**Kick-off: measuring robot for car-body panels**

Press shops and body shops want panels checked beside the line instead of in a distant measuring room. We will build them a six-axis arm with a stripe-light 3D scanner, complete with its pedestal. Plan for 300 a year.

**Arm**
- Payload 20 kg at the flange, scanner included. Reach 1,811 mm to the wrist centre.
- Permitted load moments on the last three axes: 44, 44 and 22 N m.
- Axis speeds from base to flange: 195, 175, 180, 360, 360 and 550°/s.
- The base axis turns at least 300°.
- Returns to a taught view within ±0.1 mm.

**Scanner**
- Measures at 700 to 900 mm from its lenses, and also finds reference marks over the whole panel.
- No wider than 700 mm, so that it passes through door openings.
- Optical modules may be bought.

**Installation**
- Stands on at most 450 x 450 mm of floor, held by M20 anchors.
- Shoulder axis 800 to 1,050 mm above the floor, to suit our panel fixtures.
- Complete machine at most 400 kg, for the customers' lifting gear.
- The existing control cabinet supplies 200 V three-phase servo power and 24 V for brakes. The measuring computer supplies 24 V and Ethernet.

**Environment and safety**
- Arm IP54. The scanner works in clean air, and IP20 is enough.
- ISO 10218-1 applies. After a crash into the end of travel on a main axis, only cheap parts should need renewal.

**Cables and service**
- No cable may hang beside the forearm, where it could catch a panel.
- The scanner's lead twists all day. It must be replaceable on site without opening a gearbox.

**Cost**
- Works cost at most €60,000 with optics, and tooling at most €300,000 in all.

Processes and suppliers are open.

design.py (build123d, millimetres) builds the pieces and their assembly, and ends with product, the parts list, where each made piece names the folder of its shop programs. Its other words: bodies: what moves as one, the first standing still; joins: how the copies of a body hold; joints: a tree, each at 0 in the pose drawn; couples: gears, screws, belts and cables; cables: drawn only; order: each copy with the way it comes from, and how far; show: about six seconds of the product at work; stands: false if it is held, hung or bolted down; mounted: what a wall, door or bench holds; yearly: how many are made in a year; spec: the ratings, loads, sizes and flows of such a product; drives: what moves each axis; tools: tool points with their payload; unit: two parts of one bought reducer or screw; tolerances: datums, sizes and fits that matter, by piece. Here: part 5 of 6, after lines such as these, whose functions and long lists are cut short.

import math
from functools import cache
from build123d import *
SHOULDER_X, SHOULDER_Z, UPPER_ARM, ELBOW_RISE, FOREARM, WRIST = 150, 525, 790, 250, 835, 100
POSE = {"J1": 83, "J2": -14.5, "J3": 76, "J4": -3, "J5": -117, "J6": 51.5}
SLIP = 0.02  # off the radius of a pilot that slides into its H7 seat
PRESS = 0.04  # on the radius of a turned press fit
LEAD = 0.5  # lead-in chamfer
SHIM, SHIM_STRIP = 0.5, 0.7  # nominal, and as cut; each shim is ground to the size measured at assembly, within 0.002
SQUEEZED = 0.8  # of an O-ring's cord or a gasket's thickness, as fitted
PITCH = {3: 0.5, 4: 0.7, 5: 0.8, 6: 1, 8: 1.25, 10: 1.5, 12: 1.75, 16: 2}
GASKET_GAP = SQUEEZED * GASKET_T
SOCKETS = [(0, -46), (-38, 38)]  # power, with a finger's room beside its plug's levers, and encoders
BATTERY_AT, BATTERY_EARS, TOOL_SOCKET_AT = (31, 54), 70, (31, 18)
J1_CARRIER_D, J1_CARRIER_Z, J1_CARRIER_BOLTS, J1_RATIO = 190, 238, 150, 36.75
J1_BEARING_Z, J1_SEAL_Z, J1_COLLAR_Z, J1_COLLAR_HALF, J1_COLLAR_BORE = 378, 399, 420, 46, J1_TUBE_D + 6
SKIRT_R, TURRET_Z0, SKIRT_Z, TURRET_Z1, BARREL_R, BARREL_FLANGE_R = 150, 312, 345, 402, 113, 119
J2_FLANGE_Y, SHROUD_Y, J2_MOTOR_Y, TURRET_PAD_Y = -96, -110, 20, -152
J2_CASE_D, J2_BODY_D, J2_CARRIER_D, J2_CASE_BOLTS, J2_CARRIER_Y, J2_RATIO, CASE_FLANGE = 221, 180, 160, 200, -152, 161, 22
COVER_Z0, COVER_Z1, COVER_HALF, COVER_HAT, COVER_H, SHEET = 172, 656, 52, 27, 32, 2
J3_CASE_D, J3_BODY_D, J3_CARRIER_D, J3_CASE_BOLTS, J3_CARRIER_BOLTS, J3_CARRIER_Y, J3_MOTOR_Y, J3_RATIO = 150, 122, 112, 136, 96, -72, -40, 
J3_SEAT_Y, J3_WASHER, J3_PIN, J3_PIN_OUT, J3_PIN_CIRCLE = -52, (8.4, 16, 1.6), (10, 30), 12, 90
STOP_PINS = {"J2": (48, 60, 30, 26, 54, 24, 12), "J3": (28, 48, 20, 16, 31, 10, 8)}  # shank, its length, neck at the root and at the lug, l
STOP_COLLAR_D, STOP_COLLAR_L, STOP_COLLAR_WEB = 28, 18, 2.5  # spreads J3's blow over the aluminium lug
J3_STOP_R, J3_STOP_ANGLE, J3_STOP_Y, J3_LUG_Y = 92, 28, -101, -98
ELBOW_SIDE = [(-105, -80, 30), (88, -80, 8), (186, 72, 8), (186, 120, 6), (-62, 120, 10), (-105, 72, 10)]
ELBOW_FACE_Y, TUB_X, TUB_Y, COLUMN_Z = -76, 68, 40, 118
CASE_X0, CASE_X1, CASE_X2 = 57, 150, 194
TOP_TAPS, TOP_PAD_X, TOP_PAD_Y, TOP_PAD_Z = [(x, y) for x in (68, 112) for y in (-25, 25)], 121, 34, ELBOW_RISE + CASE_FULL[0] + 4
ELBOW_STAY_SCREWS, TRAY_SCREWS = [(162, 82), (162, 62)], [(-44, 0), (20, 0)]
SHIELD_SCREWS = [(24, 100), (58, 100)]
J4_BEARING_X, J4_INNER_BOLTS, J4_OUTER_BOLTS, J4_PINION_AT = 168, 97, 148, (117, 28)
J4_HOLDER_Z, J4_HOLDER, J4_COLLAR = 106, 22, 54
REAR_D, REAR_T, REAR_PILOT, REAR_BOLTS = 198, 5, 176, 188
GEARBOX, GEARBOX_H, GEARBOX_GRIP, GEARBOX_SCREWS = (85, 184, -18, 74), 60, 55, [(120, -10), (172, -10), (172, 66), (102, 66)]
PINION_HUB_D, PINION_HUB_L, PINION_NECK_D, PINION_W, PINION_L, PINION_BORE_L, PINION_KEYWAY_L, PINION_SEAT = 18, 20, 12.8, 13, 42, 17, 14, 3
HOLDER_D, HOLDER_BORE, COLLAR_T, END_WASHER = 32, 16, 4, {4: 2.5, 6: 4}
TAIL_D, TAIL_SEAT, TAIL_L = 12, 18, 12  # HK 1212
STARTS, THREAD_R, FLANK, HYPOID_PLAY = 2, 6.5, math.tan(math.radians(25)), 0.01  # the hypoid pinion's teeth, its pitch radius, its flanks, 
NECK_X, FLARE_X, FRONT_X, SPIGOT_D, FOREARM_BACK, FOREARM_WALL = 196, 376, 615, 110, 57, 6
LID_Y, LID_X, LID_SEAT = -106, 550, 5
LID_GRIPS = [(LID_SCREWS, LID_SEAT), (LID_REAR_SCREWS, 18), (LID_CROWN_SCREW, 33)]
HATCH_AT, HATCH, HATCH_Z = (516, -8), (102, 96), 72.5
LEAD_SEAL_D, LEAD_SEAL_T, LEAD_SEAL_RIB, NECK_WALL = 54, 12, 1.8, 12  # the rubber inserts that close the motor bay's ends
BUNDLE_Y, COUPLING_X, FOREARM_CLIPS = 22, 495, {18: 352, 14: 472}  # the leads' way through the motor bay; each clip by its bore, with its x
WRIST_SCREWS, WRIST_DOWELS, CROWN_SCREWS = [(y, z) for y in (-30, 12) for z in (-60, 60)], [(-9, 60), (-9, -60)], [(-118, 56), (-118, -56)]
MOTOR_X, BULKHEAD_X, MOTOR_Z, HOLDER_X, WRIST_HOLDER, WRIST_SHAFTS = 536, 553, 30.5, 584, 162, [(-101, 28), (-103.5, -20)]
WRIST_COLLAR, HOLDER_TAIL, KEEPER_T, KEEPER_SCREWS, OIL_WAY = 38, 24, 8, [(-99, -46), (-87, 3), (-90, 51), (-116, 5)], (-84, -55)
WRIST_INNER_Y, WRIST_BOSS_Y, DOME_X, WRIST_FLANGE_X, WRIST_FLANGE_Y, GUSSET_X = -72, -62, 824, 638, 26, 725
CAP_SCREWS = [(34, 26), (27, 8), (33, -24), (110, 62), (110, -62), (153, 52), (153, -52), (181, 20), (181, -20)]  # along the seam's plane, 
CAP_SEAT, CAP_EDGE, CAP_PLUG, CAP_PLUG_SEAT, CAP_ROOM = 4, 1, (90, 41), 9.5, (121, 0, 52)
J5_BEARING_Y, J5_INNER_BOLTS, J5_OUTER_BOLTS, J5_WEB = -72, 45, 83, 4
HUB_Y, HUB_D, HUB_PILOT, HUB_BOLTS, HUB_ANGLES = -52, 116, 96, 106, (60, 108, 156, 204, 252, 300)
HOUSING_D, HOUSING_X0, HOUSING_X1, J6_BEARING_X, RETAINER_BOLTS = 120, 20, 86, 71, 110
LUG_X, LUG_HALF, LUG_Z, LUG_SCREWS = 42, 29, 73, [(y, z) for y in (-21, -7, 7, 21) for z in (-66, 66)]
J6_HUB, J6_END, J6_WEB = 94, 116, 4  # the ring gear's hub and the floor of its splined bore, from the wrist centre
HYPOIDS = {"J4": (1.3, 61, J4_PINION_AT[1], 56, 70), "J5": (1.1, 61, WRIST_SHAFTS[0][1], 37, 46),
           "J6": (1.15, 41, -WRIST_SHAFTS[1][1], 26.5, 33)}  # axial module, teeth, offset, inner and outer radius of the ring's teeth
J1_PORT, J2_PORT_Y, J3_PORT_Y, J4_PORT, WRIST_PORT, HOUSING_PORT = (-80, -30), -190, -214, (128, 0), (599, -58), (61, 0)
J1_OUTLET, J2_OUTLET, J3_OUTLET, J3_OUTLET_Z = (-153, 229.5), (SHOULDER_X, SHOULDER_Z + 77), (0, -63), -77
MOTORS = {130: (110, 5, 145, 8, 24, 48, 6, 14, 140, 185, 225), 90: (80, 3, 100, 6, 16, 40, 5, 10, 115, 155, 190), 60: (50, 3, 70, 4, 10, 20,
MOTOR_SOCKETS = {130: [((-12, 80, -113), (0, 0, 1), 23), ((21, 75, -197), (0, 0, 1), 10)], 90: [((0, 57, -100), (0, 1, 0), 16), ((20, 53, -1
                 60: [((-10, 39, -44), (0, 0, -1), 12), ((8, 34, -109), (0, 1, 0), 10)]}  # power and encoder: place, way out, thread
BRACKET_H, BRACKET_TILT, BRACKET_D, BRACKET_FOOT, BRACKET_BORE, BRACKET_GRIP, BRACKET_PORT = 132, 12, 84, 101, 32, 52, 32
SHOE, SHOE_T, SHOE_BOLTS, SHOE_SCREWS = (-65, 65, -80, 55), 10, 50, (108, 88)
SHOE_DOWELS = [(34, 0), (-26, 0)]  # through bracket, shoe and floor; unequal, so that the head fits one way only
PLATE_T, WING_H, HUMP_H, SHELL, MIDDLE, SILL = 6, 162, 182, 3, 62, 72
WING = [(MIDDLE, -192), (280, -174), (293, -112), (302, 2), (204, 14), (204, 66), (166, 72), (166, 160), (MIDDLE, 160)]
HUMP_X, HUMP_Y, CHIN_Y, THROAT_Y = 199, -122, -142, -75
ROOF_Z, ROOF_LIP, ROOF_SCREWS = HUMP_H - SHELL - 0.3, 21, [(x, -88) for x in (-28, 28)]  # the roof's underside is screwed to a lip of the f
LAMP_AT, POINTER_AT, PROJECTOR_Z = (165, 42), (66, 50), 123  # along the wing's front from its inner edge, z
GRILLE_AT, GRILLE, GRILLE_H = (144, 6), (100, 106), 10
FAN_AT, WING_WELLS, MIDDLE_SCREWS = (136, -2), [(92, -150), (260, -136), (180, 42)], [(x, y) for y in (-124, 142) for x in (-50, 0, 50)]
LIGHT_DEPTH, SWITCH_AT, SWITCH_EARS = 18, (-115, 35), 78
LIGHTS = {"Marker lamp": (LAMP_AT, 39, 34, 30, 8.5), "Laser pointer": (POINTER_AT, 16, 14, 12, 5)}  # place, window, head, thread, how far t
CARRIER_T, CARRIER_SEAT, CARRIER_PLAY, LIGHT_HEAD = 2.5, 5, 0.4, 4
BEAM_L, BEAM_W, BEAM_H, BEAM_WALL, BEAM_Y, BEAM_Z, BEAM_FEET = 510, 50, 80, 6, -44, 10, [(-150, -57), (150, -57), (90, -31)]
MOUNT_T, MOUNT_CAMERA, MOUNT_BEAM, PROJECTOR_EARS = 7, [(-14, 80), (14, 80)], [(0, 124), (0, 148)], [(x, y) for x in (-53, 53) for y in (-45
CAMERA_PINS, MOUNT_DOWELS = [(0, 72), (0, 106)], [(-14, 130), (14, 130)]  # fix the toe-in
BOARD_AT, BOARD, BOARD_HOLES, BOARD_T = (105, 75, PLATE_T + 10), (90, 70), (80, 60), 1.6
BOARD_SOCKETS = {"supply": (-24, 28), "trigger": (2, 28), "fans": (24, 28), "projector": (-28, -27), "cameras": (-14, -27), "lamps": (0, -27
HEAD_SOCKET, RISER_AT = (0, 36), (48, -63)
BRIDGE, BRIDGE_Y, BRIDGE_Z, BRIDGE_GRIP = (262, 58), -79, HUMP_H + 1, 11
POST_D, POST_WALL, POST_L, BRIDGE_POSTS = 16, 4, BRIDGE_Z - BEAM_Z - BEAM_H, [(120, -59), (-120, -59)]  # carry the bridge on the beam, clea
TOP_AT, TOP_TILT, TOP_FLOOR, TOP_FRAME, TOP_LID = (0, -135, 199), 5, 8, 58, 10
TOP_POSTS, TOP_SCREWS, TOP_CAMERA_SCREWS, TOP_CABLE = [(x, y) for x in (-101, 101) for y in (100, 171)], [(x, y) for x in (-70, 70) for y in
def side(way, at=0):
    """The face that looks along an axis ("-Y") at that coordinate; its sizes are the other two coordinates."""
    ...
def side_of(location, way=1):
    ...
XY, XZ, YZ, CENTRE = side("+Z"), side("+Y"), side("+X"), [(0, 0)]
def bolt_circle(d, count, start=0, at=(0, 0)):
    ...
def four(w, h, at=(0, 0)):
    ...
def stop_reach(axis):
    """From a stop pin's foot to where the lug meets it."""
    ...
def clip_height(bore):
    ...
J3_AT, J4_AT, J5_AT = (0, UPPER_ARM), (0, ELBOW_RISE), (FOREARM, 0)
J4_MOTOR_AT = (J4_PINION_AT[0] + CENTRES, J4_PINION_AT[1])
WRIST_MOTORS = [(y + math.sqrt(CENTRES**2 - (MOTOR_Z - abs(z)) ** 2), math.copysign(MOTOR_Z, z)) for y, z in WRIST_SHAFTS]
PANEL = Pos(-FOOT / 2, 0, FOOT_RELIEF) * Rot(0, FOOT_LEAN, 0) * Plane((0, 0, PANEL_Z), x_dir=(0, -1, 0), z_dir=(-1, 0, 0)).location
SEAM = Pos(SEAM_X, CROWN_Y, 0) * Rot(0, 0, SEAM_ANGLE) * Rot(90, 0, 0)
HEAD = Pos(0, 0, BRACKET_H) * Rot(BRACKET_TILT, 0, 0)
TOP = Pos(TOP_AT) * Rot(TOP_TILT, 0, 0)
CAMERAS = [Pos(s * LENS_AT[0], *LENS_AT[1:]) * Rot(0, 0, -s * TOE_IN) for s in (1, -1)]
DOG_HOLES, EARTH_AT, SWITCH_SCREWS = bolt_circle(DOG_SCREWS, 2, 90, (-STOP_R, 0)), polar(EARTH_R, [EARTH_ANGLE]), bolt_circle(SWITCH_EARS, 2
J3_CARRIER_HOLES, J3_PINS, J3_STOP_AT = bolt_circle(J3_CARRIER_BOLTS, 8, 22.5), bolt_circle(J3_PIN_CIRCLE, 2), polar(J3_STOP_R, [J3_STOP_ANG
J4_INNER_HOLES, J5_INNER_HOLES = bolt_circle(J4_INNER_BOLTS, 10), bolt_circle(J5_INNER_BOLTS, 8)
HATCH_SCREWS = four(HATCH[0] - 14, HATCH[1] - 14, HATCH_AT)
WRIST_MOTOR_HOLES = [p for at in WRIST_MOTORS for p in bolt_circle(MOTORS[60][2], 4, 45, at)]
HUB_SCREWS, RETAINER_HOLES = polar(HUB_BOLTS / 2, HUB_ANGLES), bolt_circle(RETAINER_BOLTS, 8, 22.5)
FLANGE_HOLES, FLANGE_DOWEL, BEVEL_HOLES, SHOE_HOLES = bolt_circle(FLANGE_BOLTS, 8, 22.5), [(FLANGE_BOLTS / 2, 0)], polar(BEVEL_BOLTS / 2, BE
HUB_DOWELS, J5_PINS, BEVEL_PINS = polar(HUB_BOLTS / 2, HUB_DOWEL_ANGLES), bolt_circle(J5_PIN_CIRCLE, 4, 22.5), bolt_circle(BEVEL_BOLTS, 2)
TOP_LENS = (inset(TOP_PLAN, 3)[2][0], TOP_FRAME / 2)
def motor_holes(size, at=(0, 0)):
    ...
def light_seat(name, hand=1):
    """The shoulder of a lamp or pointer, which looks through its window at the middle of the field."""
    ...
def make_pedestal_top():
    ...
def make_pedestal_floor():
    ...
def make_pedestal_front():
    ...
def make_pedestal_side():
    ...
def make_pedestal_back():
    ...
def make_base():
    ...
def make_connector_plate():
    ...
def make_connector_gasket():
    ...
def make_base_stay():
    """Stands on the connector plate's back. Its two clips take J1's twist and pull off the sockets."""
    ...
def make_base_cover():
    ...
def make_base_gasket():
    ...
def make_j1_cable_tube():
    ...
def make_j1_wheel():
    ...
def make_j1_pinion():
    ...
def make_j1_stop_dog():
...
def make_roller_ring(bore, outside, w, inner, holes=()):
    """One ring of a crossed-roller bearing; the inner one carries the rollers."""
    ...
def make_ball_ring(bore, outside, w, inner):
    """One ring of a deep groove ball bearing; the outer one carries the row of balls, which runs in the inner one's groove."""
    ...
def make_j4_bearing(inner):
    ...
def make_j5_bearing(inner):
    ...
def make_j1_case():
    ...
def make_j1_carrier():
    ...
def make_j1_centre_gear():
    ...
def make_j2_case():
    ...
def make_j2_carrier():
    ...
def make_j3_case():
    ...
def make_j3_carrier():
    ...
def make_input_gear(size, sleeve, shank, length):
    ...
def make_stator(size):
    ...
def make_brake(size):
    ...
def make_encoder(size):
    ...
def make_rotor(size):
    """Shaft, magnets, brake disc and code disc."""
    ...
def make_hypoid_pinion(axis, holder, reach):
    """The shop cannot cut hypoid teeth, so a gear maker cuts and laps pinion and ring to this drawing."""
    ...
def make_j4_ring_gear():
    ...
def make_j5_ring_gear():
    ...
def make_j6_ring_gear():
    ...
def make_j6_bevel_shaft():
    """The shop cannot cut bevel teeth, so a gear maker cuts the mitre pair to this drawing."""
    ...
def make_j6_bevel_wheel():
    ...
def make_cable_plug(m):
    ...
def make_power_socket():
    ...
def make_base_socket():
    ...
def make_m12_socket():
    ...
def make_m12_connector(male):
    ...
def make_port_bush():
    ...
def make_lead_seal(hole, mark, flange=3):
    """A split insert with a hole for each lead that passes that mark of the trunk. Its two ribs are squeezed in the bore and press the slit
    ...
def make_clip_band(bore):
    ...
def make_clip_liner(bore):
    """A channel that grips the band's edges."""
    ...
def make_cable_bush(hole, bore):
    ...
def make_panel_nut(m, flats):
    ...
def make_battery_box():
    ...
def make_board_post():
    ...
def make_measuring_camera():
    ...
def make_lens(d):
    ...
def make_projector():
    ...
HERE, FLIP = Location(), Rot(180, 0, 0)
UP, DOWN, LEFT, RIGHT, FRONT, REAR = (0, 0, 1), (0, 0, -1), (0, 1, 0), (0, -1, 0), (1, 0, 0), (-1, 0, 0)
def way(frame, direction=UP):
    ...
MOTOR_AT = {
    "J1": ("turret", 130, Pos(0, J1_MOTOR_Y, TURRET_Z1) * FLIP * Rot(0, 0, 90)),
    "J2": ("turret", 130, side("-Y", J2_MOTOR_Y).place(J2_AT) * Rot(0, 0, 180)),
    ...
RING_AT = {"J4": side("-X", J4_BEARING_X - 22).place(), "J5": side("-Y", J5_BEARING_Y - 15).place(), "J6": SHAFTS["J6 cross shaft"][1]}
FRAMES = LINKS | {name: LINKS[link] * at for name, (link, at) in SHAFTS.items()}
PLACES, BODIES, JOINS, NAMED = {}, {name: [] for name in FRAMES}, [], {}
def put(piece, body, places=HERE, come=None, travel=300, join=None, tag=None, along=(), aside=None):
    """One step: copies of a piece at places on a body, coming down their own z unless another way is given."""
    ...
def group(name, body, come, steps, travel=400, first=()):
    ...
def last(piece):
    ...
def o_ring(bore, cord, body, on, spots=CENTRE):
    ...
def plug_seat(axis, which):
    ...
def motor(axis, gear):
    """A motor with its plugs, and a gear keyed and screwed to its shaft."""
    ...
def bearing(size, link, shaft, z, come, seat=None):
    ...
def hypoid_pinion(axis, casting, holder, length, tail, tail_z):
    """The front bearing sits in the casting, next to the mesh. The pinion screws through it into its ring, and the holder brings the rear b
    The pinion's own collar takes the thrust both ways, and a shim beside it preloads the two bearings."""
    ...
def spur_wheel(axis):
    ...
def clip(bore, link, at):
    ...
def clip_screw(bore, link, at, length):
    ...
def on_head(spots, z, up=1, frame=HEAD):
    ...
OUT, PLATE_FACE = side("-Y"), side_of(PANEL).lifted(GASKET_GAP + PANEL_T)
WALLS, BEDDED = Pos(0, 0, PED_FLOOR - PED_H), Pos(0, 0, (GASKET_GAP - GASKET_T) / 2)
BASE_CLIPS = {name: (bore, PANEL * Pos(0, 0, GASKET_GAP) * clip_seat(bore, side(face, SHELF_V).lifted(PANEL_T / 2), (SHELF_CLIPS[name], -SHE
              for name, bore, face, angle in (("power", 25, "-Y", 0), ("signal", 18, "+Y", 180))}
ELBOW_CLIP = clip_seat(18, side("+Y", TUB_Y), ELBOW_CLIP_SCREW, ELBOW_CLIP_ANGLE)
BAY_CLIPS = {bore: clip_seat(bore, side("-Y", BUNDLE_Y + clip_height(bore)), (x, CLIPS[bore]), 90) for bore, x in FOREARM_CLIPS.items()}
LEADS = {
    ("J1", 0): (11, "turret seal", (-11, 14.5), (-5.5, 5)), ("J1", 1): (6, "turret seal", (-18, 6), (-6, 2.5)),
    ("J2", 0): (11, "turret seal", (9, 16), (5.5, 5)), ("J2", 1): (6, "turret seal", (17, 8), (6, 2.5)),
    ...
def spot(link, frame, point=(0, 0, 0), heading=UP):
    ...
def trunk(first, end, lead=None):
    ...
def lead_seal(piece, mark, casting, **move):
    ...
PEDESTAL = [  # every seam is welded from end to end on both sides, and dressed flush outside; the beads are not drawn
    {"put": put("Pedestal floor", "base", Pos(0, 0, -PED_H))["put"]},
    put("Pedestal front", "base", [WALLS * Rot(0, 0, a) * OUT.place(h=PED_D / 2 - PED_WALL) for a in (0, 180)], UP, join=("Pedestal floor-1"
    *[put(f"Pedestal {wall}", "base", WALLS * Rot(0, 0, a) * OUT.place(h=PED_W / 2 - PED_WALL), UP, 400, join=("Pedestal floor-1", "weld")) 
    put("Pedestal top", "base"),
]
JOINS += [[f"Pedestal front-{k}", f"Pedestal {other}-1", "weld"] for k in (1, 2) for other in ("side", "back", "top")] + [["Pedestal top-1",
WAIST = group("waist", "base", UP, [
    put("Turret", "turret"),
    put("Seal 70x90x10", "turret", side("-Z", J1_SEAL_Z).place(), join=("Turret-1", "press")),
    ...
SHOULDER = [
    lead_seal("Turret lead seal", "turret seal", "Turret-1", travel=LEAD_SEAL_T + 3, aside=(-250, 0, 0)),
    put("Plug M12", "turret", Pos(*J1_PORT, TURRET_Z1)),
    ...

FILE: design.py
ELBOW_STEPS = group("elbow", "elbow", LEFT, [
    put("Elbow casing", "elbow"),
    put("J4 bearing outer ring", "elbow", side("-X", J4_BEARING_X).place(J4_AT), along=[put("J4 bearing inner ring", "forearm", side("-X", J4_BEARING_X).place())]),
    put("Screw M5x25", "elbow", side("-X", J4_BEARING_X).places(bolt_circle(J4_OUTER_BOLTS, 10, 0, J4_AT), 16.5)),
    put("Seal 110x130x12", "elbow", side("-X", CASE_X2 - 0.5).place(J4_AT), FRONT, join=("Elbow casing-1", "press")),
    o_ring(50, 2, "elbow", side("-Y", J3_CARRIER_Y)),
    put("Spring pin 10x30", "elbow", OUT.places(J3_PINS, J3_PIN_OUT - J3_PIN[1] - J3_CARRIER_Y), join=("Elbow casing-1", "press")),
    put("J3 stop pin", "elbow", OUT.place(J3_STOP_AT, -J3_STOP_Y - stop_reach("J3")), join=("Elbow casing-1", "press")),
    put("Stop collar", "elbow", OUT.place(J3_STOP_AT, -J3_STOP_Y)),
    put("Screw M8x12", "elbow", OUT.place(J3_STOP_AT, STOP_PINS["J3"][5] + STOP_COLLAR_WEB - J3_STOP_Y)),
    put("Plug M12", "elbow", side("-Z", J3_OUTLET_Z).place(J3_OUTLET)),
    put("Elbow stay", "elbow", come=RIGHT),
    put("Screw M6x12", "elbow", OUT.places(ELBOW_STAY_SCREWS, 3 - ELBOW_FACE_Y)),
]) + [
    # At 22 kN a screw, the washers bear on the casting with 160 MPa, and friction holds 1270 N m; the pins alone hold an emergency stop's 2060.
    put("Washer M8", "elbow", XZ.places(J3_CARRIER_HOLES, J3_SEAT_Y)),
    put("Screw M8x35", "elbow", XZ.places(J3_CARRIER_HOLES, J3_SEAT_Y + J3_WASHER[2])),
    put("Seal 28x40x7", "elbow", MOTOR_AT["J3"][2] * Pos(0, 0, 8), LEFT, join=("Elbow casing-1", "press")),
    *group("J3 motor", "elbow", LEFT, motor("J3", "J3 input gear")),
    put("Screw M6x20", "elbow", XZ.places(motor_holes(90), J3_MOTOR_Y + 10)),
    put("Connector tray", "elbow", come=DOWN),
    put("Screw M5x12", "elbow", side("-Z", ELBOW_SIDE[0][1]).places(TRAY_SCREWS, SHELL)),
    *group("forearm", "forearm", FRONT, [
        put("Forearm", "forearm"),
        put("Wear sleeve", "forearm", side("-X", NECK_X).place(), join=("Forearm-1", "press")),
        put("O-ring 50x1.5", "forearm", side("-X", MOTOR_X).places(WRIST_MOTORS, -SQUEEZED * 1.5 / 2), travel=12, aside=(0, -200, 0)),
        *group("coupling", "forearm", RIGHT, [
            clip(14, "forearm", BAY_CLIPS[14]),
            put("Scanner coupling", "forearm", side("-X", COUPLING_X).place((BUNDLE_Y, 0)), FRONT, join=("Clip 14 liner-1", "clamp"))]),
        clip_screw(14, "forearm", BAY_CLIPS[14], 12),
        # With the forearm pointing down the oil stays in the wrist, and either motor comes out through the cover
        *[step for axis, pinion in (("J5", "Motor pinion"), ("J6", "J6 motor pinion")) for step in group(f"{axis} motor", "forearm", RIGHT, motor(axis, pinion), 200, [(-PINION_L - 5, 0, 0)])],
        put("Screw M4x16", "forearm", side("-X", MOTOR_X).places(WRIST_MOTOR_HOLES, MOTORS[60][7]), travel=130, aside=(0, -200, 0)),
        put("Set screw M4x5", "forearm", YZ.places(WRIST_MOTOR_HOLES, BULKHEAD_X)),
        *[put(pin, "forearm", YZ.place(at, FRONT_X - 10), join=("Forearm-1", "press")) for pin, at in zip(("Dowel 6x20", "Spring pin 6x20"), WRIST_DOWELS)]]),
    put("J4 shim", "forearm", RING_AT["J4"]),
    *group("J4 ring gear", "forearm", REAR, [
        put("J4 ring gear", "forearm", RING_AT["J4"]),
        put("J4 cable tube", "forearm", YZ.place(h=J4_BEARING_X - 30), REAR, join=("J4 ring gear-1", "press"))]),
    put("Screw M5x40", "forearm", side("-X", J4_BEARING_X - 30).places(J4_INNER_HOLES)),
    o_ring(HOLDER_D, 1.5, "elbow", side("-Z", COLUMN_Z), [J4_PINION_AT]),
    *hypoid_pinion("J4", "Elbow casing-1", "J4 pinion holder", J4_HOLDER, "Seal 12x20x4", 0.5),  # the seal parts the ring gear's oil from the spur pair's grease
    *spur_wheel("J4"),
    put("J4 gearbox", "elbow", come=DOWN),
    put("Screw M6x70", "elbow", side("-Z", COLUMN_Z - GEARBOX_GRIP).places(GEARBOX_SCREWS)),
    *group("J4 motor", "elbow", DOWN, motor("J4", "Motor pinion")),
    put("Screw M4x16", "elbow", side("-Z", COLUMN_Z - GEARBOX_H).places(motor_holes(60, J4_MOTOR_AT), MOTORS[60][7])),
    put("J4 motor shield", "elbow", come=FRONT, travel=150),
    put("Screw M5x10", "elbow", YZ.places(SHIELD_SCREWS, GEARBOX[1] + SHEET)),
    o_ring(REAR_PILOT, 1.5, "elbow", side("-X", CASE_X0), [J4_AT]),
    *group("rear plate", "elbow", REAR, [
        put("Rear plate", "elbow", YZ.place(J4_AT, CASE_X0)),
        put("Seal 60x80x8", "elbow", YZ.place(J4_AT, CASE_X0 - 2.5), join=("Rear plate-1", "press"))]),
    put("Button screw M5x16", "elbow", side("-X", CASE_X0).places(bolt_circle(REAR_BOLTS, 8, 22.5, J4_AT), REAR_T)),
    put("Plug M12", "elbow", Pos(*J4_PORT, TOP_PAD_Z - 8)),
    clip(18, "elbow", ELBOW_CLIP),
    clip_screw(18, "elbow", ELBOW_CLIP, 12),
]

WRIST_STEPS = [put("Forearm gasket", "forearm", YZ.place(h=FRONT_X - GASKET_GAP) * BEDDED)] + group("wrist", "forearm", FRONT, [
    put("Wrist arm", "forearm"),
    put("Seal 55x68x7", "forearm", OUT.place(J5_AT, -J5_BEARING_Y - 8), join=("Wrist arm-1", "press")),
    put("J5 bearing outer ring", "forearm", OUT.place(J5_AT, -J5_BEARING_Y), along=[put("J5 bearing inner ring", "wrist", OUT.place(h=-J5_BEARING_Y))]),
    put("Screw M4x16", "forearm", OUT.places(bolt_circle(J5_OUTER_BOLTS, 8, 22.5, J5_AT), 10.6 - J5_BEARING_Y)),

    *group("wrist housing", "wrist", LEFT, [
        put("Wrist housing", "wrist"),
        put("Plug M12", "wrist", Pos(*HOUSING_PORT, LUG_Z - 2)),
        put("Screw M4x12", "wrist", YZ.places(LUG_SCREWS, HOUSING_X1)),
        put("Seal 55x68x7", "wrist", YZ.place(h=23), join=("Wrist housing-1", "press")),
        *group("flange", "wrist", FRONT, [
            put("J6 bevel wheel", "tool", Pos(0, 0, -WRIST)),
            put("J6 shim", "tool", Pos(0, 0, J6_BEARING_X - SHIM - WRIST)),
            put("J6 bearing outer ring", "wrist", YZ.place(h=J6_BEARING_X), along=[put("J6 bearing inner ring", "tool", Pos(0, 0, J6_BEARING_X - WRIST))]),
            *group("tool flange", "tool", UP, [put("Tool flange", "tool"), put("Spring pin 4x16", "tool", XY.places(BEVEL_PINS, J6_BEARING_X - 4 - WRIST), DOWN, join=("Tool flange-1", "press"))]),
            put("Screw M4x25", "tool", XY.places(BEVEL_HOLES, -8))]),
        o_ring(100, 1, "wrist", side("+X", HOUSING_X1)),
        *group("retainer", "wrist", FRONT, [
            put("J6 retainer", "wrist", YZ.place(h=HOUSING_X1)),
            put("Seal 80x95x7", "wrist", side("-X", HOUSING_X1 + 9.5).place(), FRONT, join=("J6 retainer-1", "press"))]),
        put("Screw M4x20", "wrist", YZ.places(RETAINER_HOLES, HOUSING_X1 + 10)),
        o_ring(HUB_PILOT, 1, "wrist", side("-Y", HUB_Y)),
        put("Dowel 4x16", "wrist", OUT.places(HUB_DOWELS, -HUB_Y - 9), join=("Wrist housing-1", "press")),
        *group("hub", "wrist", RIGHT, [
            put("J5 hub", "wrist", OUT.place()),
            put("Spring pin 4x16", "wrist", OUT.places(J5_PINS, -J5_BEARING_Y - 1), join=("J5 hub-1", "press")),
            bearing(5902, "wrist", "J6 cross shaft", -HUB_Y - 3, DOWN, "J5 hub-1"),
            put("Shim ring 15x21", "J6 cross shaft", Pos(0, 0, -HUB_Y - 3 - SHIM), DOWN),
            put("J6 bevel shaft", "J6 cross shaft", come=DOWN)]),
        put("Screw M4x12", "wrist", OUT.places(HUB_SCREWS, 3.5 - HUB_Y))]),
    put("J5 shim", "wrist", RING_AT["J5"]),
    *group("J5 ring gear", "wrist", RIGHT, [
        put("J5 ring gear", "wrist", RING_AT["J5"]),
        put("Needle bearing", "wrist", RING_AT["J5"] * Pos(0, 0, J5_WEB - 12), join=("J5 ring gear-1", "press"))]),
    put("Screw M4x30", "wrist", side_of(RING_AT["J5"]).places(J5_INNER_HOLES, J5_WEB)),
    *[step for axis in ("J5", "J6") for step in hypoid_pinion(axis, "Wrist arm-1", "Wrist pinion holder", WRIST_HOLDER, "Tail bearing", 1)],
    put("Holder keeper", "forearm", YZ.place(h=FRONT_X - KEEPER_T), REAR),
    put("Screw M5x20", "forearm", side("-X", FRONT_X).places(KEEPER_SCREWS, KEEPER_T)),
    *spur_wheel("J5"), *spur_wheel("J6"),
    put("Shim ring 6x12", "J6 cross shaft", Pos(0, 0, J6_END - SHIM)),
    put("J6 ring gear", "J6 cross shaft", join=("J6 bevel shaft-1", "press")),
    put("Screw M5x12", "J6 cross shaft", Pos(0, 0, J6_END + J6_WEB)),
    put("Wrist gasket", "forearm", SEAM * BEDDED),
    put("Wrist cover", "forearm", SEAM),
    put("Screw M4x12", "forearm", side_of(SEAM).places(CAP_SCREWS, GASKET_GAP + CAP_SEAT)),
    put("Plug M16", "forearm", side_of(SEAM).place(CAP_PLUG, CAP_PLUG_SEAT)),
]) + [
    put("Screw M8x40", "forearm", YZ.places(WRIST_SCREWS, WRIST_FLANGE_X), travel=50),
    put("Screw M5x80", "forearm", side("-X", LID_X).places(CROWN_SCREWS), travel=100),
    put("Plug M12", "forearm", Pos(*WRIST_PORT, HATCH_Z - 1)),
    lead_seal("Rear lead seal", "rear seal", "Forearm-1", travel=175, aside=(0, -250, 0)),
    clip(18, "forearm", BAY_CLIPS[18]),
    clip_screw(18, "forearm", BAY_CLIPS[18], 12),
    put("Scanner plug", "forearm", YZ.place((BUNDLE_Y, 0), COUPLING_X), travel=10, aside=(-20, -60, 200)),
    lead_seal("Front lead seal", "front seal", "Forearm-1", travel=60, aside=(0, 200, 0)),
    put("Hatch gasket", "forearm", Pos(0, 0, HATCH_Z) * BEDDED),
    put("Forearm hatch", "forearm", Pos(0, 0, HATCH_Z + GASKET_GAP)),
    put("Button screw M4x8", "forearm", XY.places(HATCH_SCREWS, HATCH_Z + GASKET_GAP + SHEET)),
    put("Cover gasket", "forearm", OUT.place(h=-LID_Y) * BEDDED),
    put("Forearm cover", "forearm", come=RIGHT),
    *[put(f"Screw M4x{grip + 7}", "forearm", OUT.places(spots, grip - LID_Y)) for spots, grip in LID_GRIPS],
]

FRAME_AT = HEAD * TOP * Pos(0, 0, TOP_FLOOR)
HEAD_PLUG = HEAD * XZ.place(HEAD_SOCKET, WING[-1][1] + 16)
HEAD_UP, HEAD_FRONT = way(HEAD), way(HEAD, RIGHT)


def wing(hand, name):
    """A wing comes off whole, after the bridge and three screws from below: forward off its lens, outward, and up."""
    grille, fan, *wells = [(hand * x, y) for x, y in (GRILLE_AT, FAN_AT, *WING_WELLS)]
    shell = f"{name} wing-1"
    return group(f"{name} wing", "tool", HEAD_UP, [
        put(f"{name} wing", "tool", HEAD),
        put("Insert M5", "tool", on_head(wells, PLATE_T, -1), join=(shell, "press")),  # knurled and set hot
        put("Fan", "tool", on_head([fan], HUMP_H - SHELL), way(HEAD, DOWN)),
        put("Tapping screw 3.5x32", "tool", on_head(four(50, 50, fan), HUMP_H - SHELL - 25, -1)),
        put(f"{name} light carrier", "tool", HEAD, way(HEAD, LEFT), 3, (shell, "glue"), aside=way(HEAD, (0, 0, -150))),
        *[step for light, (*_, m, _) in LIGHTS.items() for at in [HEAD * light_seat(light, hand)]
          for step in (put(light, "tool", at), put(f"Panel nut M{m}", "tool", at * Pos(0, 0, -CARRIER_SEAT) * FLIP, travel=LIGHT_DEPTH - CARRIER_SEAT + 1, aside=way(HEAD, (0, 10, -100))))],
        put("Grille", "tool", on_head([grille], HUMP_H), join=(shell, "glue")),
        put(f"{name} hood", "tool", HEAD, HEAD_FRONT, join=(shell, "glue")),
    ], first=[way(HEAD, (0, -21, 0)), way(HEAD, (14 * hand, 0, 0))]) + [put("Button screw M5x12", "tool", on_head(wells, 0, -1))]


SCANNER = [
    put("Dowel 5x12", "tool", XY.places(FLANGE_DOWEL, -6), join=("Tool flange-1", "press")),
    put("Scanner bracket", "tool"),
    put("Screw M5x60", "tool", XY.places(FLANGE_HOLES, BRACKET_GRIP)),
    put("Cable bush 17", "tool", Pos(0, BRACKET_D / 2, BRACKET_PORT), LEFT, 30, join=("Scanner bracket-1", "press")),
    *group("shoe", "tool", HEAD_UP, [put("Scanner shoe", "tool", HEAD), put("Dowel 8x30", "tool", on_head(SHOE_DOWELS, -SHOE_T - 8), join=("Scanner shoe-1", "press"))]),
    put("Screw M6x16", "tool", on_head(SHOE_HOLES, -6.5)),
    *group("scanner", "tool", HEAD_UP, [
        put("Scanner floor", "tool", HEAD),
        put("Washer M6", "tool", on_head(BEAM_FEET, PLATE_T)),
        put("Optical beam", "tool", HEAD),
        put("Button screw M6x16", "tool", on_head(BEAM_FEET, 0, -1)),
        put("Network switch", "tool", on_head([SWITCH_AT], PLATE_T)),
        put("Screw M3x6", "tool", on_head(SWITCH_SCREWS, PLATE_T + 2)),
        put("Board post", "tool", on_head(four(*BOARD_HOLES, BOARD_AT), PLATE_T)),
        put("Driver board", "tool", HEAD * Pos(BOARD_AT)),
        put("Screw M3x6", "tool", on_head(four(*BOARD_HOLES, BOARD_AT), BOARD_AT[2] + BOARD_T)),
        put("Projector", "tool", HEAD, along=[put("Projector lens", "tool", HEAD * OUT.place((0, PROJECTOR_Z), 67))]),
        put("Screw M4x12", "tool", on_head(PROJECTOR_EARS, BEAM_Z + BEAM_H + 6)),
        *[step for k, at in enumerate(CAMERAS) for step in (*group(f"camera {k + 1}", "tool", HEAD_UP, [
            put("Measuring camera", "tool", HEAD * at, along=[put("Camera lens", "tool", HEAD * at * OUT.place(h=-3))]),
            *group(f"camera mount {k + 1}", "tool", way(HEAD, DOWN), [
                put("Camera mount", "tool", HEAD * at * Pos(0, 0, -22)),
                put("Spring pin 5x12", "tool", on_head(CAMERA_PINS, -22 - MOUNT_T, 1, HEAD * at), join=(last("Camera mount"), "press")),
                put("Dowel 5x12", "tool", on_head(MOUNT_DOWELS, -22 - 12, 1, HEAD * at), join=(last("Camera mount"), "press"))]),
            put("Screw M4x12", "tool", on_head(MOUNT_CAMERA, -22 - MOUNT_T, -1, HEAD * at))]),
            put("Screw M4x12", "tool", on_head(MOUNT_BEAM, -22, 1, HEAD * at)))],
        put("Scanner front", "tool", HEAD, HEAD_FRONT),
        put("Lens ring", "tool", HEAD * OUT.place((0, PROJECTOR_Z), -THROAT_Y), join=("Scanner front-1", "glue")),
        *group("scanner back", "tool", HEAD_UP, [
            put("Scanner back", "tool", HEAD),
            put("Cable bush 14", "tool", on_head([RISER_AT], ROOF_Z, -1), travel=30, join=("Scanner back-1", "press")),
            put("Scanner socket", "tool", HEAD * XZ.place(HEAD_SOCKET, WING[-1][1])),
            put("Panel nut M12", "tool", HEAD * OUT.place(HEAD_SOCKET, SHELL - WING[-1][1]), travel=30)]),
        put("Button screw M3x10", "tool", on_head(MIDDLE_SCREWS, 0, -1)),
        put("Screw M3x6", "tool", on_head(ROOF_SCREWS, ROOF_Z + SHELL)),
        *wing(1, "Right"), *wing(-1, "Left"),
        put("Bridge post", "tool", on_head(BRIDGE_POSTS, BEAM_Z + BEAM_H)),
        *group("reference camera", "tool", HEAD_UP, [
            put("Camera bridge", "tool", HEAD),
            put("Camera floor", "tool", HEAD * TOP),
            put("Screw M5x16", "tool", on_head(TOP_SCREWS, 0, 1, FRAME_AT)),
            put("Cable bush 14", "tool", on_head([TOP_CABLE], 0, 1, FRAME_AT), join=("Camera floor-1", "press")),
            put("Reference camera", "tool", HEAD * TOP, along=[put("Reference lens", "tool", FRAME_AT * OUT.place((0, TOP_FRAME / 2), 29))]),
            put("Screw M4x12", "tool", on_head(TOP_CAMERA_SCREWS, 1.5, -1, HEAD * TOP)),
            *group("camera frame", "tool", way(FRAME_AT), [
                put("Camera frame", "tool", FRAME_AT),
                *[put(f"{name} flash", "tool", FRAME_AT, way(FRAME_AT, LEFT), 20, ("Camera frame-1", "glue"), aside=way(FRAME_AT, (0, 0, 150))) for hand, name in ((1, "Right"), (-1, "Left"))]], 200, [way(FRAME_AT, (0, -8, 0))]),
            put("Lens ring", "tool", FRAME_AT * frame_wall(1).place(TOP_LENS), join=("Camera frame-1", "glue")),
            put("Camera lid", "tool", FRAME_AT * Pos(0, 0, TOP_FRAME)),
            put("Screw M4x70", "tool", on_head(TOP_POSTS, 1.5, -1, HEAD * TOP))]),
        put("Screw M6x110", "tool", on_head(BRIDGE_POSTS, BRIDGE_Z + BRIDGE_GRIP))]),
    put("Screw M6x16", "tool", on_head(four(*SHOE_SCREWS), -SHOE_T, -1), travel=30, aside=way(HEAD, (0, 400, 0))),
    put("Scanner plug", "tool", HEAD_PLUG),
]

JOINS += [["Bearing 6816 inner ring-1", "J1 centre gear-1", "press"], ["Bearing 5902 inner ring-1", "J6 bevel shaft-1", "press"]]

# ======== Harness ========


def from_panel(lead, socket, last_mark=None):
    """A lead from the back of its socket, through its clip on the base's stay, and along the trunk."""
    _, end, _, (a, b), *_ = LEADS[lead]
    bore, at = BASE_CLIPS["power" if socket == SOCKETS[0] else "signal"]
    held = at * Pos(a, 0, clip_height(bore) + b)
    pin = (0, 0, -10) if socket == TOOL_SOCKET_AT else (*way(PANEL.inverse() * at, (a, 0, b))[:2], -16)
    return [spot("base", PLATE_FACE.place(socket), pin, DOWN), spot("base", HERE, held.position, way(PANEL, DOWN)), *trunk("base", last_mark or end, lead)]


def motor_lead(axis, which):
    (seat, m), link = plug_seat(axis, which), MOTOR_AT[axis][0]
    bends = [spot(link, HERE, *p) for p in BRANCHES[axis, which]]
    return {"d": LEADS[axis, which][0], "finish": "black rubber", "through": [*from_panel((axis, which), SOCKETS[which]), *bends, spot(link, seat, (0, 0, 2 * m + 2), DOWN)]}


BRANCHES = {
    ("J1", 0): [((-50, 22, 458), REAR), ((-118, 55, 450), (0, 1, -0.2)), ((-95, 125, 442), (0.6, 0.6, 0.4))],
    ("J1", 1): [((-55, 20, 470), REAR), ((-108, 50, 488), (0, 1, 0.6))],
    ("J2", 0): [((44, 41, 455), (1, 0.2, -0.1)), ((120, 48, 435), (1, 0.4, 0))],
    ("J2", 1): [((40, 32, 443), (1, 0.6, 0)), ((110, 75, 432), (0.3, 1, 0.1))],
    ("J3", 0): [((81, 86, -36), (0, 0.7, -0.9)), ((36, 86, -131), (-0.9, -0.6, -0.1))],
    ("J3", 1): [((50, 62, -40), (-1, 0.5, -0.4))],
    ("J4", 0): [((130, -19, -57), (-0.9, 0.9, -0.7)), ((111, 4, -55), (-0.4, 0.6, 0.5))],
    ("J4", 1): [((74, 15, -43), LEFT)],
    ("J5", 0): [((412, -8, 26), (1, -0.7, 0.6))], ("J5", 1): [((402, 16, 14), (1, -0.5, 0.3))],
    ("J6", 0): [((410, -10, -12), (1, -0.8, -0.2))], ("J6", 1): [((402, 14, -24), (1, -0.5, -0.6))],
}


def head_lead(d, socket, *points):
    """A lead inside the scanner, from a socket on the driver board."""
    start = spot("tool", HEAD * Pos(BOARD_AT), (*BOARD_SOCKETS[socket], 9))
    return {"d": d, "finish": "black rubber", "through": [start, *[spot("tool", HEAD, *p) for p in points]]}


def data_lead(port, *points):
    """An Ethernet lead from one of the network switch's five ports."""
    start = spot("tool", HEAD, (SWITCH_AT[0] + 13 * (port - 3), SWITCH_AT[1], PLATE_T + 24))
    return {"d": 4, "finish": "black rubber", "through": [start, *[spot("tool", HEAD, *p) for p in points]]}


def local(frame, point, heading):
    return tuple((frame * Pos(point)).position), way(frame, heading)


def head_leads():
    over = lambda hand, x: [*([((0, 115, 60), REAR)] if hand < 0 else []), ((hand * x, -10, 104), RIGHT), ((hand * x, -66, 104), RIGHT)]
    riser = [((72, -20, 125), (0, -1, 0.4)), ((56, -52, 152), (-0.3, -0.6, 1)), ((*RISER_AT, HUMP_H), UP), local(TOP, (*TOP_CABLE, 14), UP)]
    leads = [head_lead(6, "supply", ((30, 110, 45), (-1, 0.3, 0)), ((HEAD_SOCKET[0], WING[-1][1] - 10, HEAD_SOCKET[1]), LEFT)),
             head_lead(5, "projector", ((45, 40, 120), REAR)), head_lead(4, "cameras", *riser, local(TOP, (52, 82, 34), (0, 0.7, 0.7)), local(TOP, (32, 95, 42), REAR))]
    under = [((-70, 35, 62), FRONT), ((50, 22, 66), (1, -0.2, 0.3))]
    leads += [head_lead(4, "trigger", ((45, 58, 135), REAR)), head_lead(3, "cameras", ((0, 60, 55), REAR), ((SWITCH_AT[0] + 34, SWITCH_AT[1], 20), REAR)),
              data_lead(3, ((-60, 90, 56), (1, 1, 0)), ((HEAD_SOCKET[0] - 2, WING[-1][1] - 10, HEAD_SOCKET[1]), LEFT)), data_lead(2, ((-45, 40, 120), FRONT)),
              data_lead(4, *under, *riser, local(TOP, (54, 88, 32), (0, 0.8, 0.6)), local(TOP, (32, 108, 42), REAR)),
              data_lead(5, *under, ((190, -14, 108), (1, -0.3, 0.1)), local(CAMERAS[0], (-10, 116, -8), RIGHT)),
              data_lead(1, ((-190, -14, 108), (-1, -0.4, 0.3)), local(CAMERAS[1], (10, 116, -8), RIGHT))]
    for hand, at in zip((1, -1), CAMERAS):
        flash = flash_wall(hand)
        leads += [head_lead(4, "cameras", *over(hand, 0)[:-2], ((hand * 200, -18, 119), (hand, -0.3, 0)), local(at, (0, 116, 0), RIGHT)),
                  head_lead(3, "lamps", *over(hand, 170), local(light_seat("Marker lamp", hand), (0, 0, -LIGHT_DEPTH), UP)),
                  head_lead(3, "pointers", *over(hand, 140), local(light_seat("Laser pointer", hand), (0, 0, -LIGHT_DEPTH), UP)),
                  head_lead(3, "fans", *over(hand, 0)[:-2], ((hand * FAN_AT[0], FAN_AT[1], HUMP_H - SHELL - 25), UP)),
                  head_lead(3, "flashes", *riser, *([local(TOP, (44, 42, 50), (-0.2, -1, 0.6)), local(TOP, (0, 24, 62.5), REAR)] if hand < 0 else []), local(TOP * Pos(0, 0, TOP_FLOOR), flash.point(40, 30, -SHELL - 3), flash.n))]
    return leads


def hinge(name, on, moves, axis, **more):
    return {"name": name, "type": "hinge", "on": on, "moves": moves, "at": list(FRAMES[moves].position), "axis": way(FRAMES[moves], axis), **more}


def copies(name, piece):
    return [at * piece for at in PLACES[name]]


def made(material, finish, *names, **more):
    return {name: {"folder": name.lower().replace(" ", "_"), "material": material, "finish": finish, **more} for name in names}


def unit(sold_as, material, finish, grams, threads=()):
    return {"bought": sold_as, "material": material, "finish": finish, "grams": grams, **({"threads": list(threads)} if threads else {})}


def thread(d, pitch, start, end, male=False):
    return {"male": male, "d": d, "pitch": pitch, "from": list(start), "to": list(end)}


def taps(holes):
    return [thread(m, PITCH[m], (*p, z0), (*p, z1)) for spots, m, z0, z1 in holes for p in spots]


def servo(size, sold_as, grams):
    end, tip = MOTORS[size][5:7]
    power, signal = (thread(d, 1, at, Vector(at) - Vector(out) * 9) for at, out, d in MOTOR_SOCKETS[size])
    return {f"Stator {size}": unit(sold_as, "steel", "black paint", 0.56 * grams, [power]),
            f"Rotor {size}": unit(sold_as, "steel", "steel", 0.25 * grams, taps([(CENTRE, tip, end, end - 3 * tip + 2)])),
            f"Brake {size}": unit(sold_as, "steel", "black paint", 0.16 * grams),
            f"Encoder {size}": unit(sold_as, "PBT-GF30", "#c0281e plastic", 0.03 * grams, [signal])}


# From each inlet to its reducer, and from the reducer's far side to the outlet: link, frame, point
GREASE_WAYS = [
    (("turret", HERE, (*J1_PORT, TURRET_Z1 - 14)), ("turret", HERE, (*J1_PORT, TURRET_Z0 + 10))),
    (("base", HERE, (-43, 0, J1_CARRIER_Z - 3)), ("base", HERE, (J1_OUTLET[0] + 14, 0, J1_OUTLET[1]))),
    (("upper arm", HERE, (0, J2_PORT_Y + 14, 0)), ("upper arm", HERE, (0, J2_CARRIER_Y + 5, 0))),
    (("turret", HERE, (SHOULDER_X, -60, SHOULDER_Z + 50)), ("turret", HERE, (J2_OUTLET[0], J2_MOTOR_Y - 14, J2_OUTLET[1]))),
    (("upper arm", HERE, (0, J3_PORT_Y + 14, UPPER_ARM)), ("elbow", HERE, (*J3_OUTLET, J3_OUTLET_Z + 14))),
]
UNFOLDED = {"J6": {"after": {"J5": -POSE["J5"]}}}  # the wide head clears the forearm all round only with the wrist unfolded
YELLOW, RED, SLATE, BLACK, GREEN = "#ffcc00 paint", "#a82a34 paint", "#3c3d45 paint", "#232326 paint", "#3f9a3c plastic"
GEAR_STEEL = "case-hardening steel 16MnCr5"
J1_REDUCER = "hollow cycloidal reducer size 100C, 36.75 to 1, 980 N m, with main bearings, seal and centre gear"
J2_REDUCER = "cycloidal reducer size 125N, 161 to 1, 1225 N m, with main bearings, seal and input gear"
J3_REDUCER = "cycloidal reducer of the 42N class with a 150 mm case, 141 to 1, 412 N m, with main bearings, seal and input gear"
J4_HYPOID, J5_HYPOID, J6_HYPOID = (f"case-hardened hypoid gear pair, lapped ring {2 * r} and pinion shaft, {teeth} to {STARTS}" for _, teeth, _, _, r in HYPOIDS.values())
CAMERA, WIDE_CAMERA, PROJECTOR = "8 megapixel camera with lens, 24 V 4 W", "29 megapixel camera with wide lens, 24 V 6 W", "blue LED stripe projector module, 24 V 48 W"

if __name__ == "__main__":
    assembly = Compound(children=[
        *copies("Pedestal floor", make_pedestal_floor()),  # Pedestal floor
        *copies("Pedestal front", make_pedestal_front()),  # Pedestal front
        *copies("Pedestal side", make_pedestal_side()),  # Pedestal side
        *copies("Pedestal back", make_pedestal_back()),  # Pedestal back
        *copies("Pedestal top", make_pedestal_top()),  # Pedestal top
        *copies("Turret", make_turret()),  # Turret
        *copies("Seal 70x90x10", make_seal(70, 90, 10)),  # Seal 70x90x10
        *copies("Bearing 6816 outer ring", make_ball_ring(80, 100, 10, False)),  # Bearing 6816 outer ring
        *copies("Bearing 6816 inner ring", make_ball_ring(80, 100, 10, True)),  # Bearing 6816 inner ring
        *copies("O-ring 204x2", make_o_ring(204, 2)),  # O-ring 204x2
        *copies("J1 carrier", make_j1_carrier()),  # J1 carrier
        *copies("J1 centre gear", make_j1_centre_gear()),  # J1 centre gear
        *copies("J1 case", make_j1_case()),  # J1 case
        *copies("J1 wheel", make_j1_wheel()),  # J1 wheel
        *copies("Screw M6x20", make_screw("cap", 6, 20)),  # Screw M6x20
        *copies("Screw M10x40", make_screw("cap", 10, 40)),  # Screw M10x40
        *copies("J1 stop dog", make_j1_stop_dog()),  # J1 stop dog
        *copies("Index plate", make_index_plate()),  # Index plate
        *copies("Base", make_base()),  # Base
        *copies("O-ring 96x2", make_o_ring(96, 2)),  # O-ring 96x2
        *copies("Screw M12x35", make_screw("cap", 12, 35)),  # Screw M12x35
        *copies("O-ring 70x2", make_o_ring(70, 2)),  # O-ring 70x2
        *copies("J1 cable tube", make_j1_cable_tube()),  # J1 cable tube
        *copies("Screw M5x12", make_screw("cap", 5, 12)),  # Screw M5x12
        *copies("Earth lug", make_earth_lug()),  # Earth lug
        *copies("Screw M5x8", make_screw("cap", 5, 8)),  # Screw M5x8
        *copies("Base gasket", make_base_gasket()),  # Base gasket
        *copies("Base cover", make_base_cover()),  # Base cover
        *copies("Bolt M16x40", make_screw("hex", 16, 40)),  # Bolt M16x40
        *copies("Grooved pin", make_dowel(8, 32)),  # Grooved pin
        *copies("Connector gasket", make_connector_gasket()),  # Connector gasket
        *copies("Connector plate", make_connector_plate()),  # Connector plate
        *copies("Power socket", make_power_socket()),  # Power socket
        *copies("Base socket", make_base_socket()),  # Base socket
        *copies("Battery box", make_battery_box()),  # Battery box
        *copies("Screw M3x6", make_screw("cap", 3, 6)),  # Screw M3x6
        *copies("Scanner socket", make_m12_socket()),  # Scanner socket
        *copies("Panel nut M12", make_panel_nut(12, 17)),  # Panel nut M12
        *copies("Cable bush 14", make_cable_bush(14, 11)),  # Cable bush 14
        *copies("Base stay", make_base_stay()),  # Base stay
        *copies("Clip 25 band", make_clip_band(25)),  # Clip 25 band
        *copies("Clip 25 liner", make_clip_liner(25)),  # Clip 25 liner
        *copies("Clip 18 band", make_clip_band(18)),  # Clip 18 band
        *copies("Clip 18 liner", make_clip_liner(18)),  # Clip 18 liner
        *copies("Clip 14 band", make_clip_band(14)),  # Clip 14 band
        *copies("Clip 14 liner", make_clip_liner(14)),  # Clip 14 liner
        *copies("Taper plug", make_taper_plug()),  # Taper plug
        *copies("Turret lead seal", make_lead_seal(J1_COLLAR_BORE, "turret seal")),  # Turret lead seal
        *copies("Plug M12", make_screw_plug(12)),  # Plug M12
        *copies("O-ring 110x2", make_o_ring(110, 2)),  # O-ring 110x2
        *copies("Rotor 130", make_rotor(130)),  # Rotor 130
        *copies("Brake 130", make_brake(130)),  # Brake 130
        *copies("Encoder 130", make_encoder(130)),  # Encoder 130
        *copies("Stator 130", make_stator(130)),  # Stator 130
        *copies("Motor plug M23", make_cable_plug(23)),  # Motor plug M23
        *copies("Motor plug M16", make_cable_plug(16)),  # Motor plug M16
        *copies("Motor plug M12", make_cable_plug(12)),  # Motor plug M12
        *copies("Motor plug M10", make_cable_plug(10)),  # Motor plug M10
        *copies("Key for 24", make_key(24)),  # Key for 24
        *copies("J1 pinion", make_j1_pinion()),  # J1 pinion
        *copies("Washer M6", make_ring(6.4, 30, END_WASHER[6])),  # Washer M6
        *copies("Screw M8x30", make_screw("cap", 8, 30)),  # Screw M8x30
        *copies("Seal 40x62x7", make_seal(40, 62, 7)),  # Seal 40x62x7
        *copies("O-ring 180x2", make_o_ring(180, 2)),  # O-ring 180x2
        *copies("J2 carrier", make_j2_carrier()),  # J2 carrier
        *copies("J2 case", make_j2_case()),  # J2 case
        *copies("Screw M10x30", make_screw("cap", 10, 30)),  # Screw M10x30
        *copies("J2 input gear", make_input_gear(130, 40, 24, 160)),  # J2 input gear
        *copies("Screw M6x25", make_screw("cap", 6, 25)),  # Screw M6x25
        *copies("Motor guard", make_motor_guard()),  # Motor guard
        *copies("Screw M8x25", make_screw("cap", 8, 25)),  # Screw M8x25
        *copies("Cable hood", make_cable_hood()),  # Cable hood
        *copies("Screw M6x12", make_screw("cap", 6, 12)),  # Screw M6x12
        *copies("Turret stay", make_turret_stay()),  # Turret stay
        *copies("Screw M6x16", make_screw("cap", 6, 16)),  # Screw M6x16
        *copies("Upper arm", make_upper_arm()),  # Upper arm
        *copies("J2 stop pin", make_j2_stop_pin()),  # J2 stop pin
        *copies("J3 stop pin", make_j3_stop_pin()),  # J3 stop pin
        *copies("Stop collar", make_stop_collar()),  # Stop collar

        *copies("O-ring 50x2", make_o_ring(50, 2)),  # O-ring 50x2
        *copies("O-ring 122x1.5", make_o_ring(122, 1.5)),  # O-ring 122x1.5
        *copies("J3 carrier", make_j3_carrier()),  # J3 carrier
        *copies("J3 case", make_j3_case()),  # J3 case
        *copies("Screw M6x30", make_screw("cap", 6, 30)),  # Screw M6x30
        *copies("Screw M12x40", make_screw("cap", 12, 40)),  # Screw M12x40
        *copies("Screw M8x40", make_screw("cap", 8, 40)),  # Screw M8x40
        *copies("Cable clamp", make_cable_clamp()),  # Cable clamp
        *copies("Button screw M5x10", make_screw("button", 5, 10)),  # Button screw M5x10
        *copies("Cable cover", make_cable_cover()),  # Cable cover
        *copies("Screw M8x12", make_screw("cap", 8, 12)),  # Screw M8x12
        *copies("Elbow casing", make_elbow_casing()),  # Elbow casing
        *copies("J4 bearing inner ring", make_j4_bearing(True)),  # J4 bearing inner ring
        *copies("J4 bearing outer ring", make_j4_bearing(False)),  # J4 bearing outer ring
        *copies("Screw M5x25", make_screw("cap", 5, 25)),  # Screw M5x25
        *copies("Seal 110x130x12", make_seal(110, 130, 12)),  # Seal 110x130x12
        *copies("Spring pin 10x30", make_spring_pin(*J3_PIN)),  # Spring pin 10x30
        *copies("Elbow stay", make_elbow_stay()),  # Elbow stay
        *copies("Washer M8", make_ring(*J3_WASHER)),  # Washer M8
        *copies("Screw M8x35", make_screw("cap", 8, 35)),  # Screw M8x35
        *copies("Seal 28x40x7", make_seal(28, 40, 7)),  # Seal 28x40x7
        *copies("Rotor 90", make_rotor(90)),  # Rotor 90
        *copies("Brake 90", make_brake(90)),  # Brake 90
        *copies("Encoder 90", make_encoder(90)),  # Encoder 90
        *copies("Stator 90", make_stator(90)),  # Stator 90
        *copies("Key for 16", make_key(16)),  # Key for 16
        *copies("J3 input gear", make_input_gear(90, 28, 18, 98)),  # J3 input gear
        *copies("Screw M5x20", make_screw("cap", 5, 20)),  # Screw M5x20
        *copies("Connector tray", make_connector_tray()),  # Connector tray
        *copies("Forearm", make_forearm()),  # Forearm
        *copies("Wear sleeve", make_ring(SPIGOT_D - 2 * PRESS, SPIGOT_D + 0.5, 16)),  # Wear sleeve
        *copies("O-ring 50x1.5", make_o_ring(50, 1.5)),  # O-ring 50x1.5
        *copies("Scanner coupling", make_m12_connector(False)),  # Scanner coupling
        *copies("Rotor 60", make_rotor(60)),  # Rotor 60
        *copies("Brake 60", make_brake(60)),  # Brake 60
        *copies("Encoder 60", make_encoder(60)),  # Encoder 60
        *copies("Stator 60", make_stator(60)),  # Stator 60
        *copies("Key for 10", make_key(10)),  # Key for 10
        *copies("Motor pinion", make_motor_pinion()),  # Motor pinion
        *copies("J6 motor pinion", make_j6_motor_pinion()),  # J6 motor pinion
        *copies("Washer M4", make_ring(4.3, 15, END_WASHER[4])),  # Washer M4
        *copies("Button screw M4x12", make_screw("button", 4, 12)),  # Button screw M4x12
        *copies("Screw M4x25", make_screw("cap", 4, 25)),  # Screw M4x25
        *copies("Set screw M4x5", make_set_screw(4, 5)),  # Set screw M4x5
        *copies("Dowel 6x20", make_dowel(6, 20)),  # Dowel 6x20
        *copies("Spring pin 6x20", make_spring_pin(6, 20)),  # Spring pin 6x20
        *copies("J4 shim", make_j4_shim()),  # J4 shim
        *copies("J4 ring gear", make_j4_ring_gear()),  # J4 ring gear
        *copies("J4 cable tube", make_j4_cable_tube()),  # J4 cable tube
        *copies("Screw M5x40", make_screw("cap", 5, 40)),  # Screw M5x40
        *copies("O-ring 32x1.5", make_o_ring(32, 1.5)),  # O-ring 32x1.5
        *copies("J4 pinion holder", make_j4_pinion_holder()),  # J4 pinion holder
        *copies("Seal 12x20x4", make_seal(12, 20, 4)),  # Seal 12x20x4
        *copies("Thrust bearing cup", make_thrust_bearing(False)),  # Thrust bearing cup
        *copies("Thrust bearing washer", make_thrust_bearing(True)),  # Thrust bearing washer
        *copies("J4 hypoid pinion", make_hypoid_pinion("J4", J4_HOLDER, ELBOW_RISE - J4_HOLDER_Z)),  # J4 hypoid pinion
        *copies("Shim ring 17x24", make_shim_ring_17x24()),  # Shim ring 17x24
        *copies("Spur wheel", make_spur_wheel()),  # Spur wheel
        *copies("J6 spur wheel", make_j6_spur_wheel()),  # J6 spur wheel
        *copies("J4 gearbox", make_j4_gearbox()),  # J4 gearbox
        *copies("Screw M6x70", make_screw("cap", 6, 70)),  # Screw M6x70
        *copies("J4 motor shield", make_j4_motor_shield()),  # J4 motor shield
        *copies("Screw M5x10", make_screw("cap", 5, 10)),  # Screw M5x10
        *copies("O-ring 176x1.5", make_o_ring(176, 1.5)),  # O-ring 176x1.5
        *copies("Rear plate", make_rear_plate()),  # Rear plate
        *copies("Seal 60x80x8", make_seal(60, 80, 8)),  # Seal 60x80x8
        *copies("Button screw M5x16", make_screw("button", 5, 16)),  # Button screw M5x16
        *copies("Forearm gasket", make_forearm_gasket()),  # Forearm gasket
        *copies("Wrist arm", make_wrist_arm()),  # Wrist arm
        *copies("Seal 55x68x7", make_seal(55, 68, 7)),  # Seal 55x68x7
        *copies("J5 bearing inner ring", make_j5_bearing(True)),  # J5 bearing inner ring
        *copies("J5 bearing outer ring", make_j5_bearing(False)),  # J5 bearing outer ring
        *copies("Screw M4x16", make_screw("cap", 4, 16)),  # Screw M4x16
        *copies("Wrist housing", make_wrist_housing()),  # Wrist housing
        *copies("J6 bevel wheel", make_j6_bevel_wheel()),  # J6 bevel wheel
        *copies("J6 shim", make_j6_shim()),  # J6 shim
        *copies("J6 bearing inner ring", make_roller_ring(70, 100, 13, True)),  # J6 bearing inner ring
        *copies("J6 bearing outer ring", make_roller_ring(70, 100, 13, False)),  # J6 bearing outer ring
        *copies("Tool flange", make_tool_flange()),  # Tool flange
        *copies("Dowel 4x16", make_dowel(4, 16)),  # Dowel 4x16
        *copies("Spring pin 4x16", make_spring_pin(4, 16)),  # Spring pin 4x16
        *copies("O-ring 100x1", make_o_ring(100, 1)),  # O-ring 100x1
        *copies("J6 retainer", make_j6_retainer()),  # J6 retainer
        *copies("Seal 80x95x7", make_seal(80, 95, 7)),  # Seal 80x95x7
        *copies("Screw M4x20", make_screw("cap", 4, 20)),  # Screw M4x20
        *copies("O-ring 96x1", make_o_ring(96, 1)),  # O-ring 96x1
        *copies("J5 hub", make_j5_hub()),  # J5 hub
        *copies("Bearing 5902 outer ring", make_ring(21.24, 28, 18, 0.3)),  # Bearing 5902 outer ring
        *copies("Bearing 5902 inner ring", make_ring(15, 21.2, 18)),  # Bearing 5902 inner ring
        *copies("Shim ring 15x21", make_shim_ring_15x21()),  # Shim ring 15x21
        *copies("J6 bevel shaft", make_j6_bevel_shaft()),  # J6 bevel shaft
        *copies("Screw M4x12", make_screw("cap", 4, 12)),  # Screw M4x12
        *copies("J5 shim", make_j5_shim()),  # J5 shim
        *copies("J5 ring gear", make_j5_ring_gear()),  # J5 ring gear
        *copies("Needle bearing", make_ring(15 + SLIP, 21, 12, LEAD)),  # Needle bearing
        *copies("Screw M4x30", make_screw("cap", 4, 30)),  # Screw M4x30
        *copies("Wrist pinion holder", make_wrist_pinion_holder()),  # Wrist pinion holder
        *copies("Tail bearing", make_ring(TAIL_D + SLIP, TAIL_SEAT, TAIL_L, LEAD)),  # Tail bearing
        *copies("J5 hypoid pinion", make_hypoid_pinion("J5", WRIST_HOLDER, FOREARM - HOLDER_X)),  # J5 hypoid pinion
        *copies("J6 hypoid pinion", make_hypoid_pinion("J6", WRIST_HOLDER, FOREARM - HOLDER_X)),  # J6 hypoid pinion
        *copies("Holder keeper", make_holder_keeper()),  # Holder keeper
        *copies("Screw M5x16", make_screw("cap", 5, 16)),  # Screw M5x16
        *copies("Shim ring 6x12", make_shim_ring_6x12()),  # Shim ring 6x12
        *copies("J6 ring gear", make_j6_ring_gear()),  # J6 ring gear
        *copies("Wrist gasket", make_wrist_gasket()),  # Wrist gasket
        *copies("Wrist cover", make_wrist_cover()),  # Wrist cover
        *copies("Plug M16", make_screw_plug(16)),  # Plug M16
        *copies("Screw M5x80", make_screw("cap", 5, 80)),  # Screw M5x80
        *copies("Rear lead seal", make_lead_seal(LEAD_SEAL_D, "rear seal")),  # Rear lead seal
        *copies("Scanner plug", make_m12_connector(True)),  # Scanner plug
        *copies("Front lead seal", make_lead_seal(LEAD_SEAL_D, "front seal", 0)),  # Front lead seal
        *copies("Hatch gasket", make_hatch_gasket()),  # Hatch gasket
        *copies("Forearm hatch", make_forearm_hatch()),  # Forearm hatch
        *copies("Button screw M4x8", make_screw("button", 4, 8)),  # Button screw M4x8
        *copies("Cover gasket", make_cover_gasket()),  # Cover gasket
        *copies("Forearm cover", make_forearm_cover()),  # Forearm cover
        *copies("Screw M4x40", make_screw("cap", 4, 40)),  # Screw M4x40
        *copies("Dowel 5x12", make_dowel(5, 12)),  # Dowel 5x12
        *copies("Spring pin 5x12", make_spring_pin(5, 12)),  # Spring pin 5x12
        *copies("Scanner bracket", make_scanner_bracket()),  # Scanner bracket
        *copies("Screw M5x60", make_screw("cap", 5, 60)),  # Screw M5x60
        *copies("Cable bush 17", make_port_bush()),  # Cable bush 17
        *copies("Scanner shoe", make_scanner_shoe()),  # Scanner shoe
        *copies("Dowel 8x30", make_dowel(8, 30)),  # Dowel 8x30
        *copies("Scanner floor", make_scanner_floor()),  # Scanner floor
        *copies("Optical beam", make_optical_beam()),  # Optical beam
        *copies("Button screw M6x16", make_screw("button", 6, 16)),  # Button screw M6x16
        *copies("Network switch", make_network_switch()),  # Network switch
        *copies("Board post", make_board_post()),  # Board post
        *copies("Driver board", make_driver_board()),  # Driver board
        *copies("Projector lens", make_lens(48)),  # Projector lens
        *copies("Projector", make_projector()),  # Projector
        *copies("Camera lens", make_lens(33)),  # Camera lens
        *copies("Measuring camera", make_measuring_camera()),  # Measuring camera
        *copies("Camera mount", make_camera_mount()),  # Camera mount
        *copies("Scanner front", make_scanner_front()),  # Scanner front
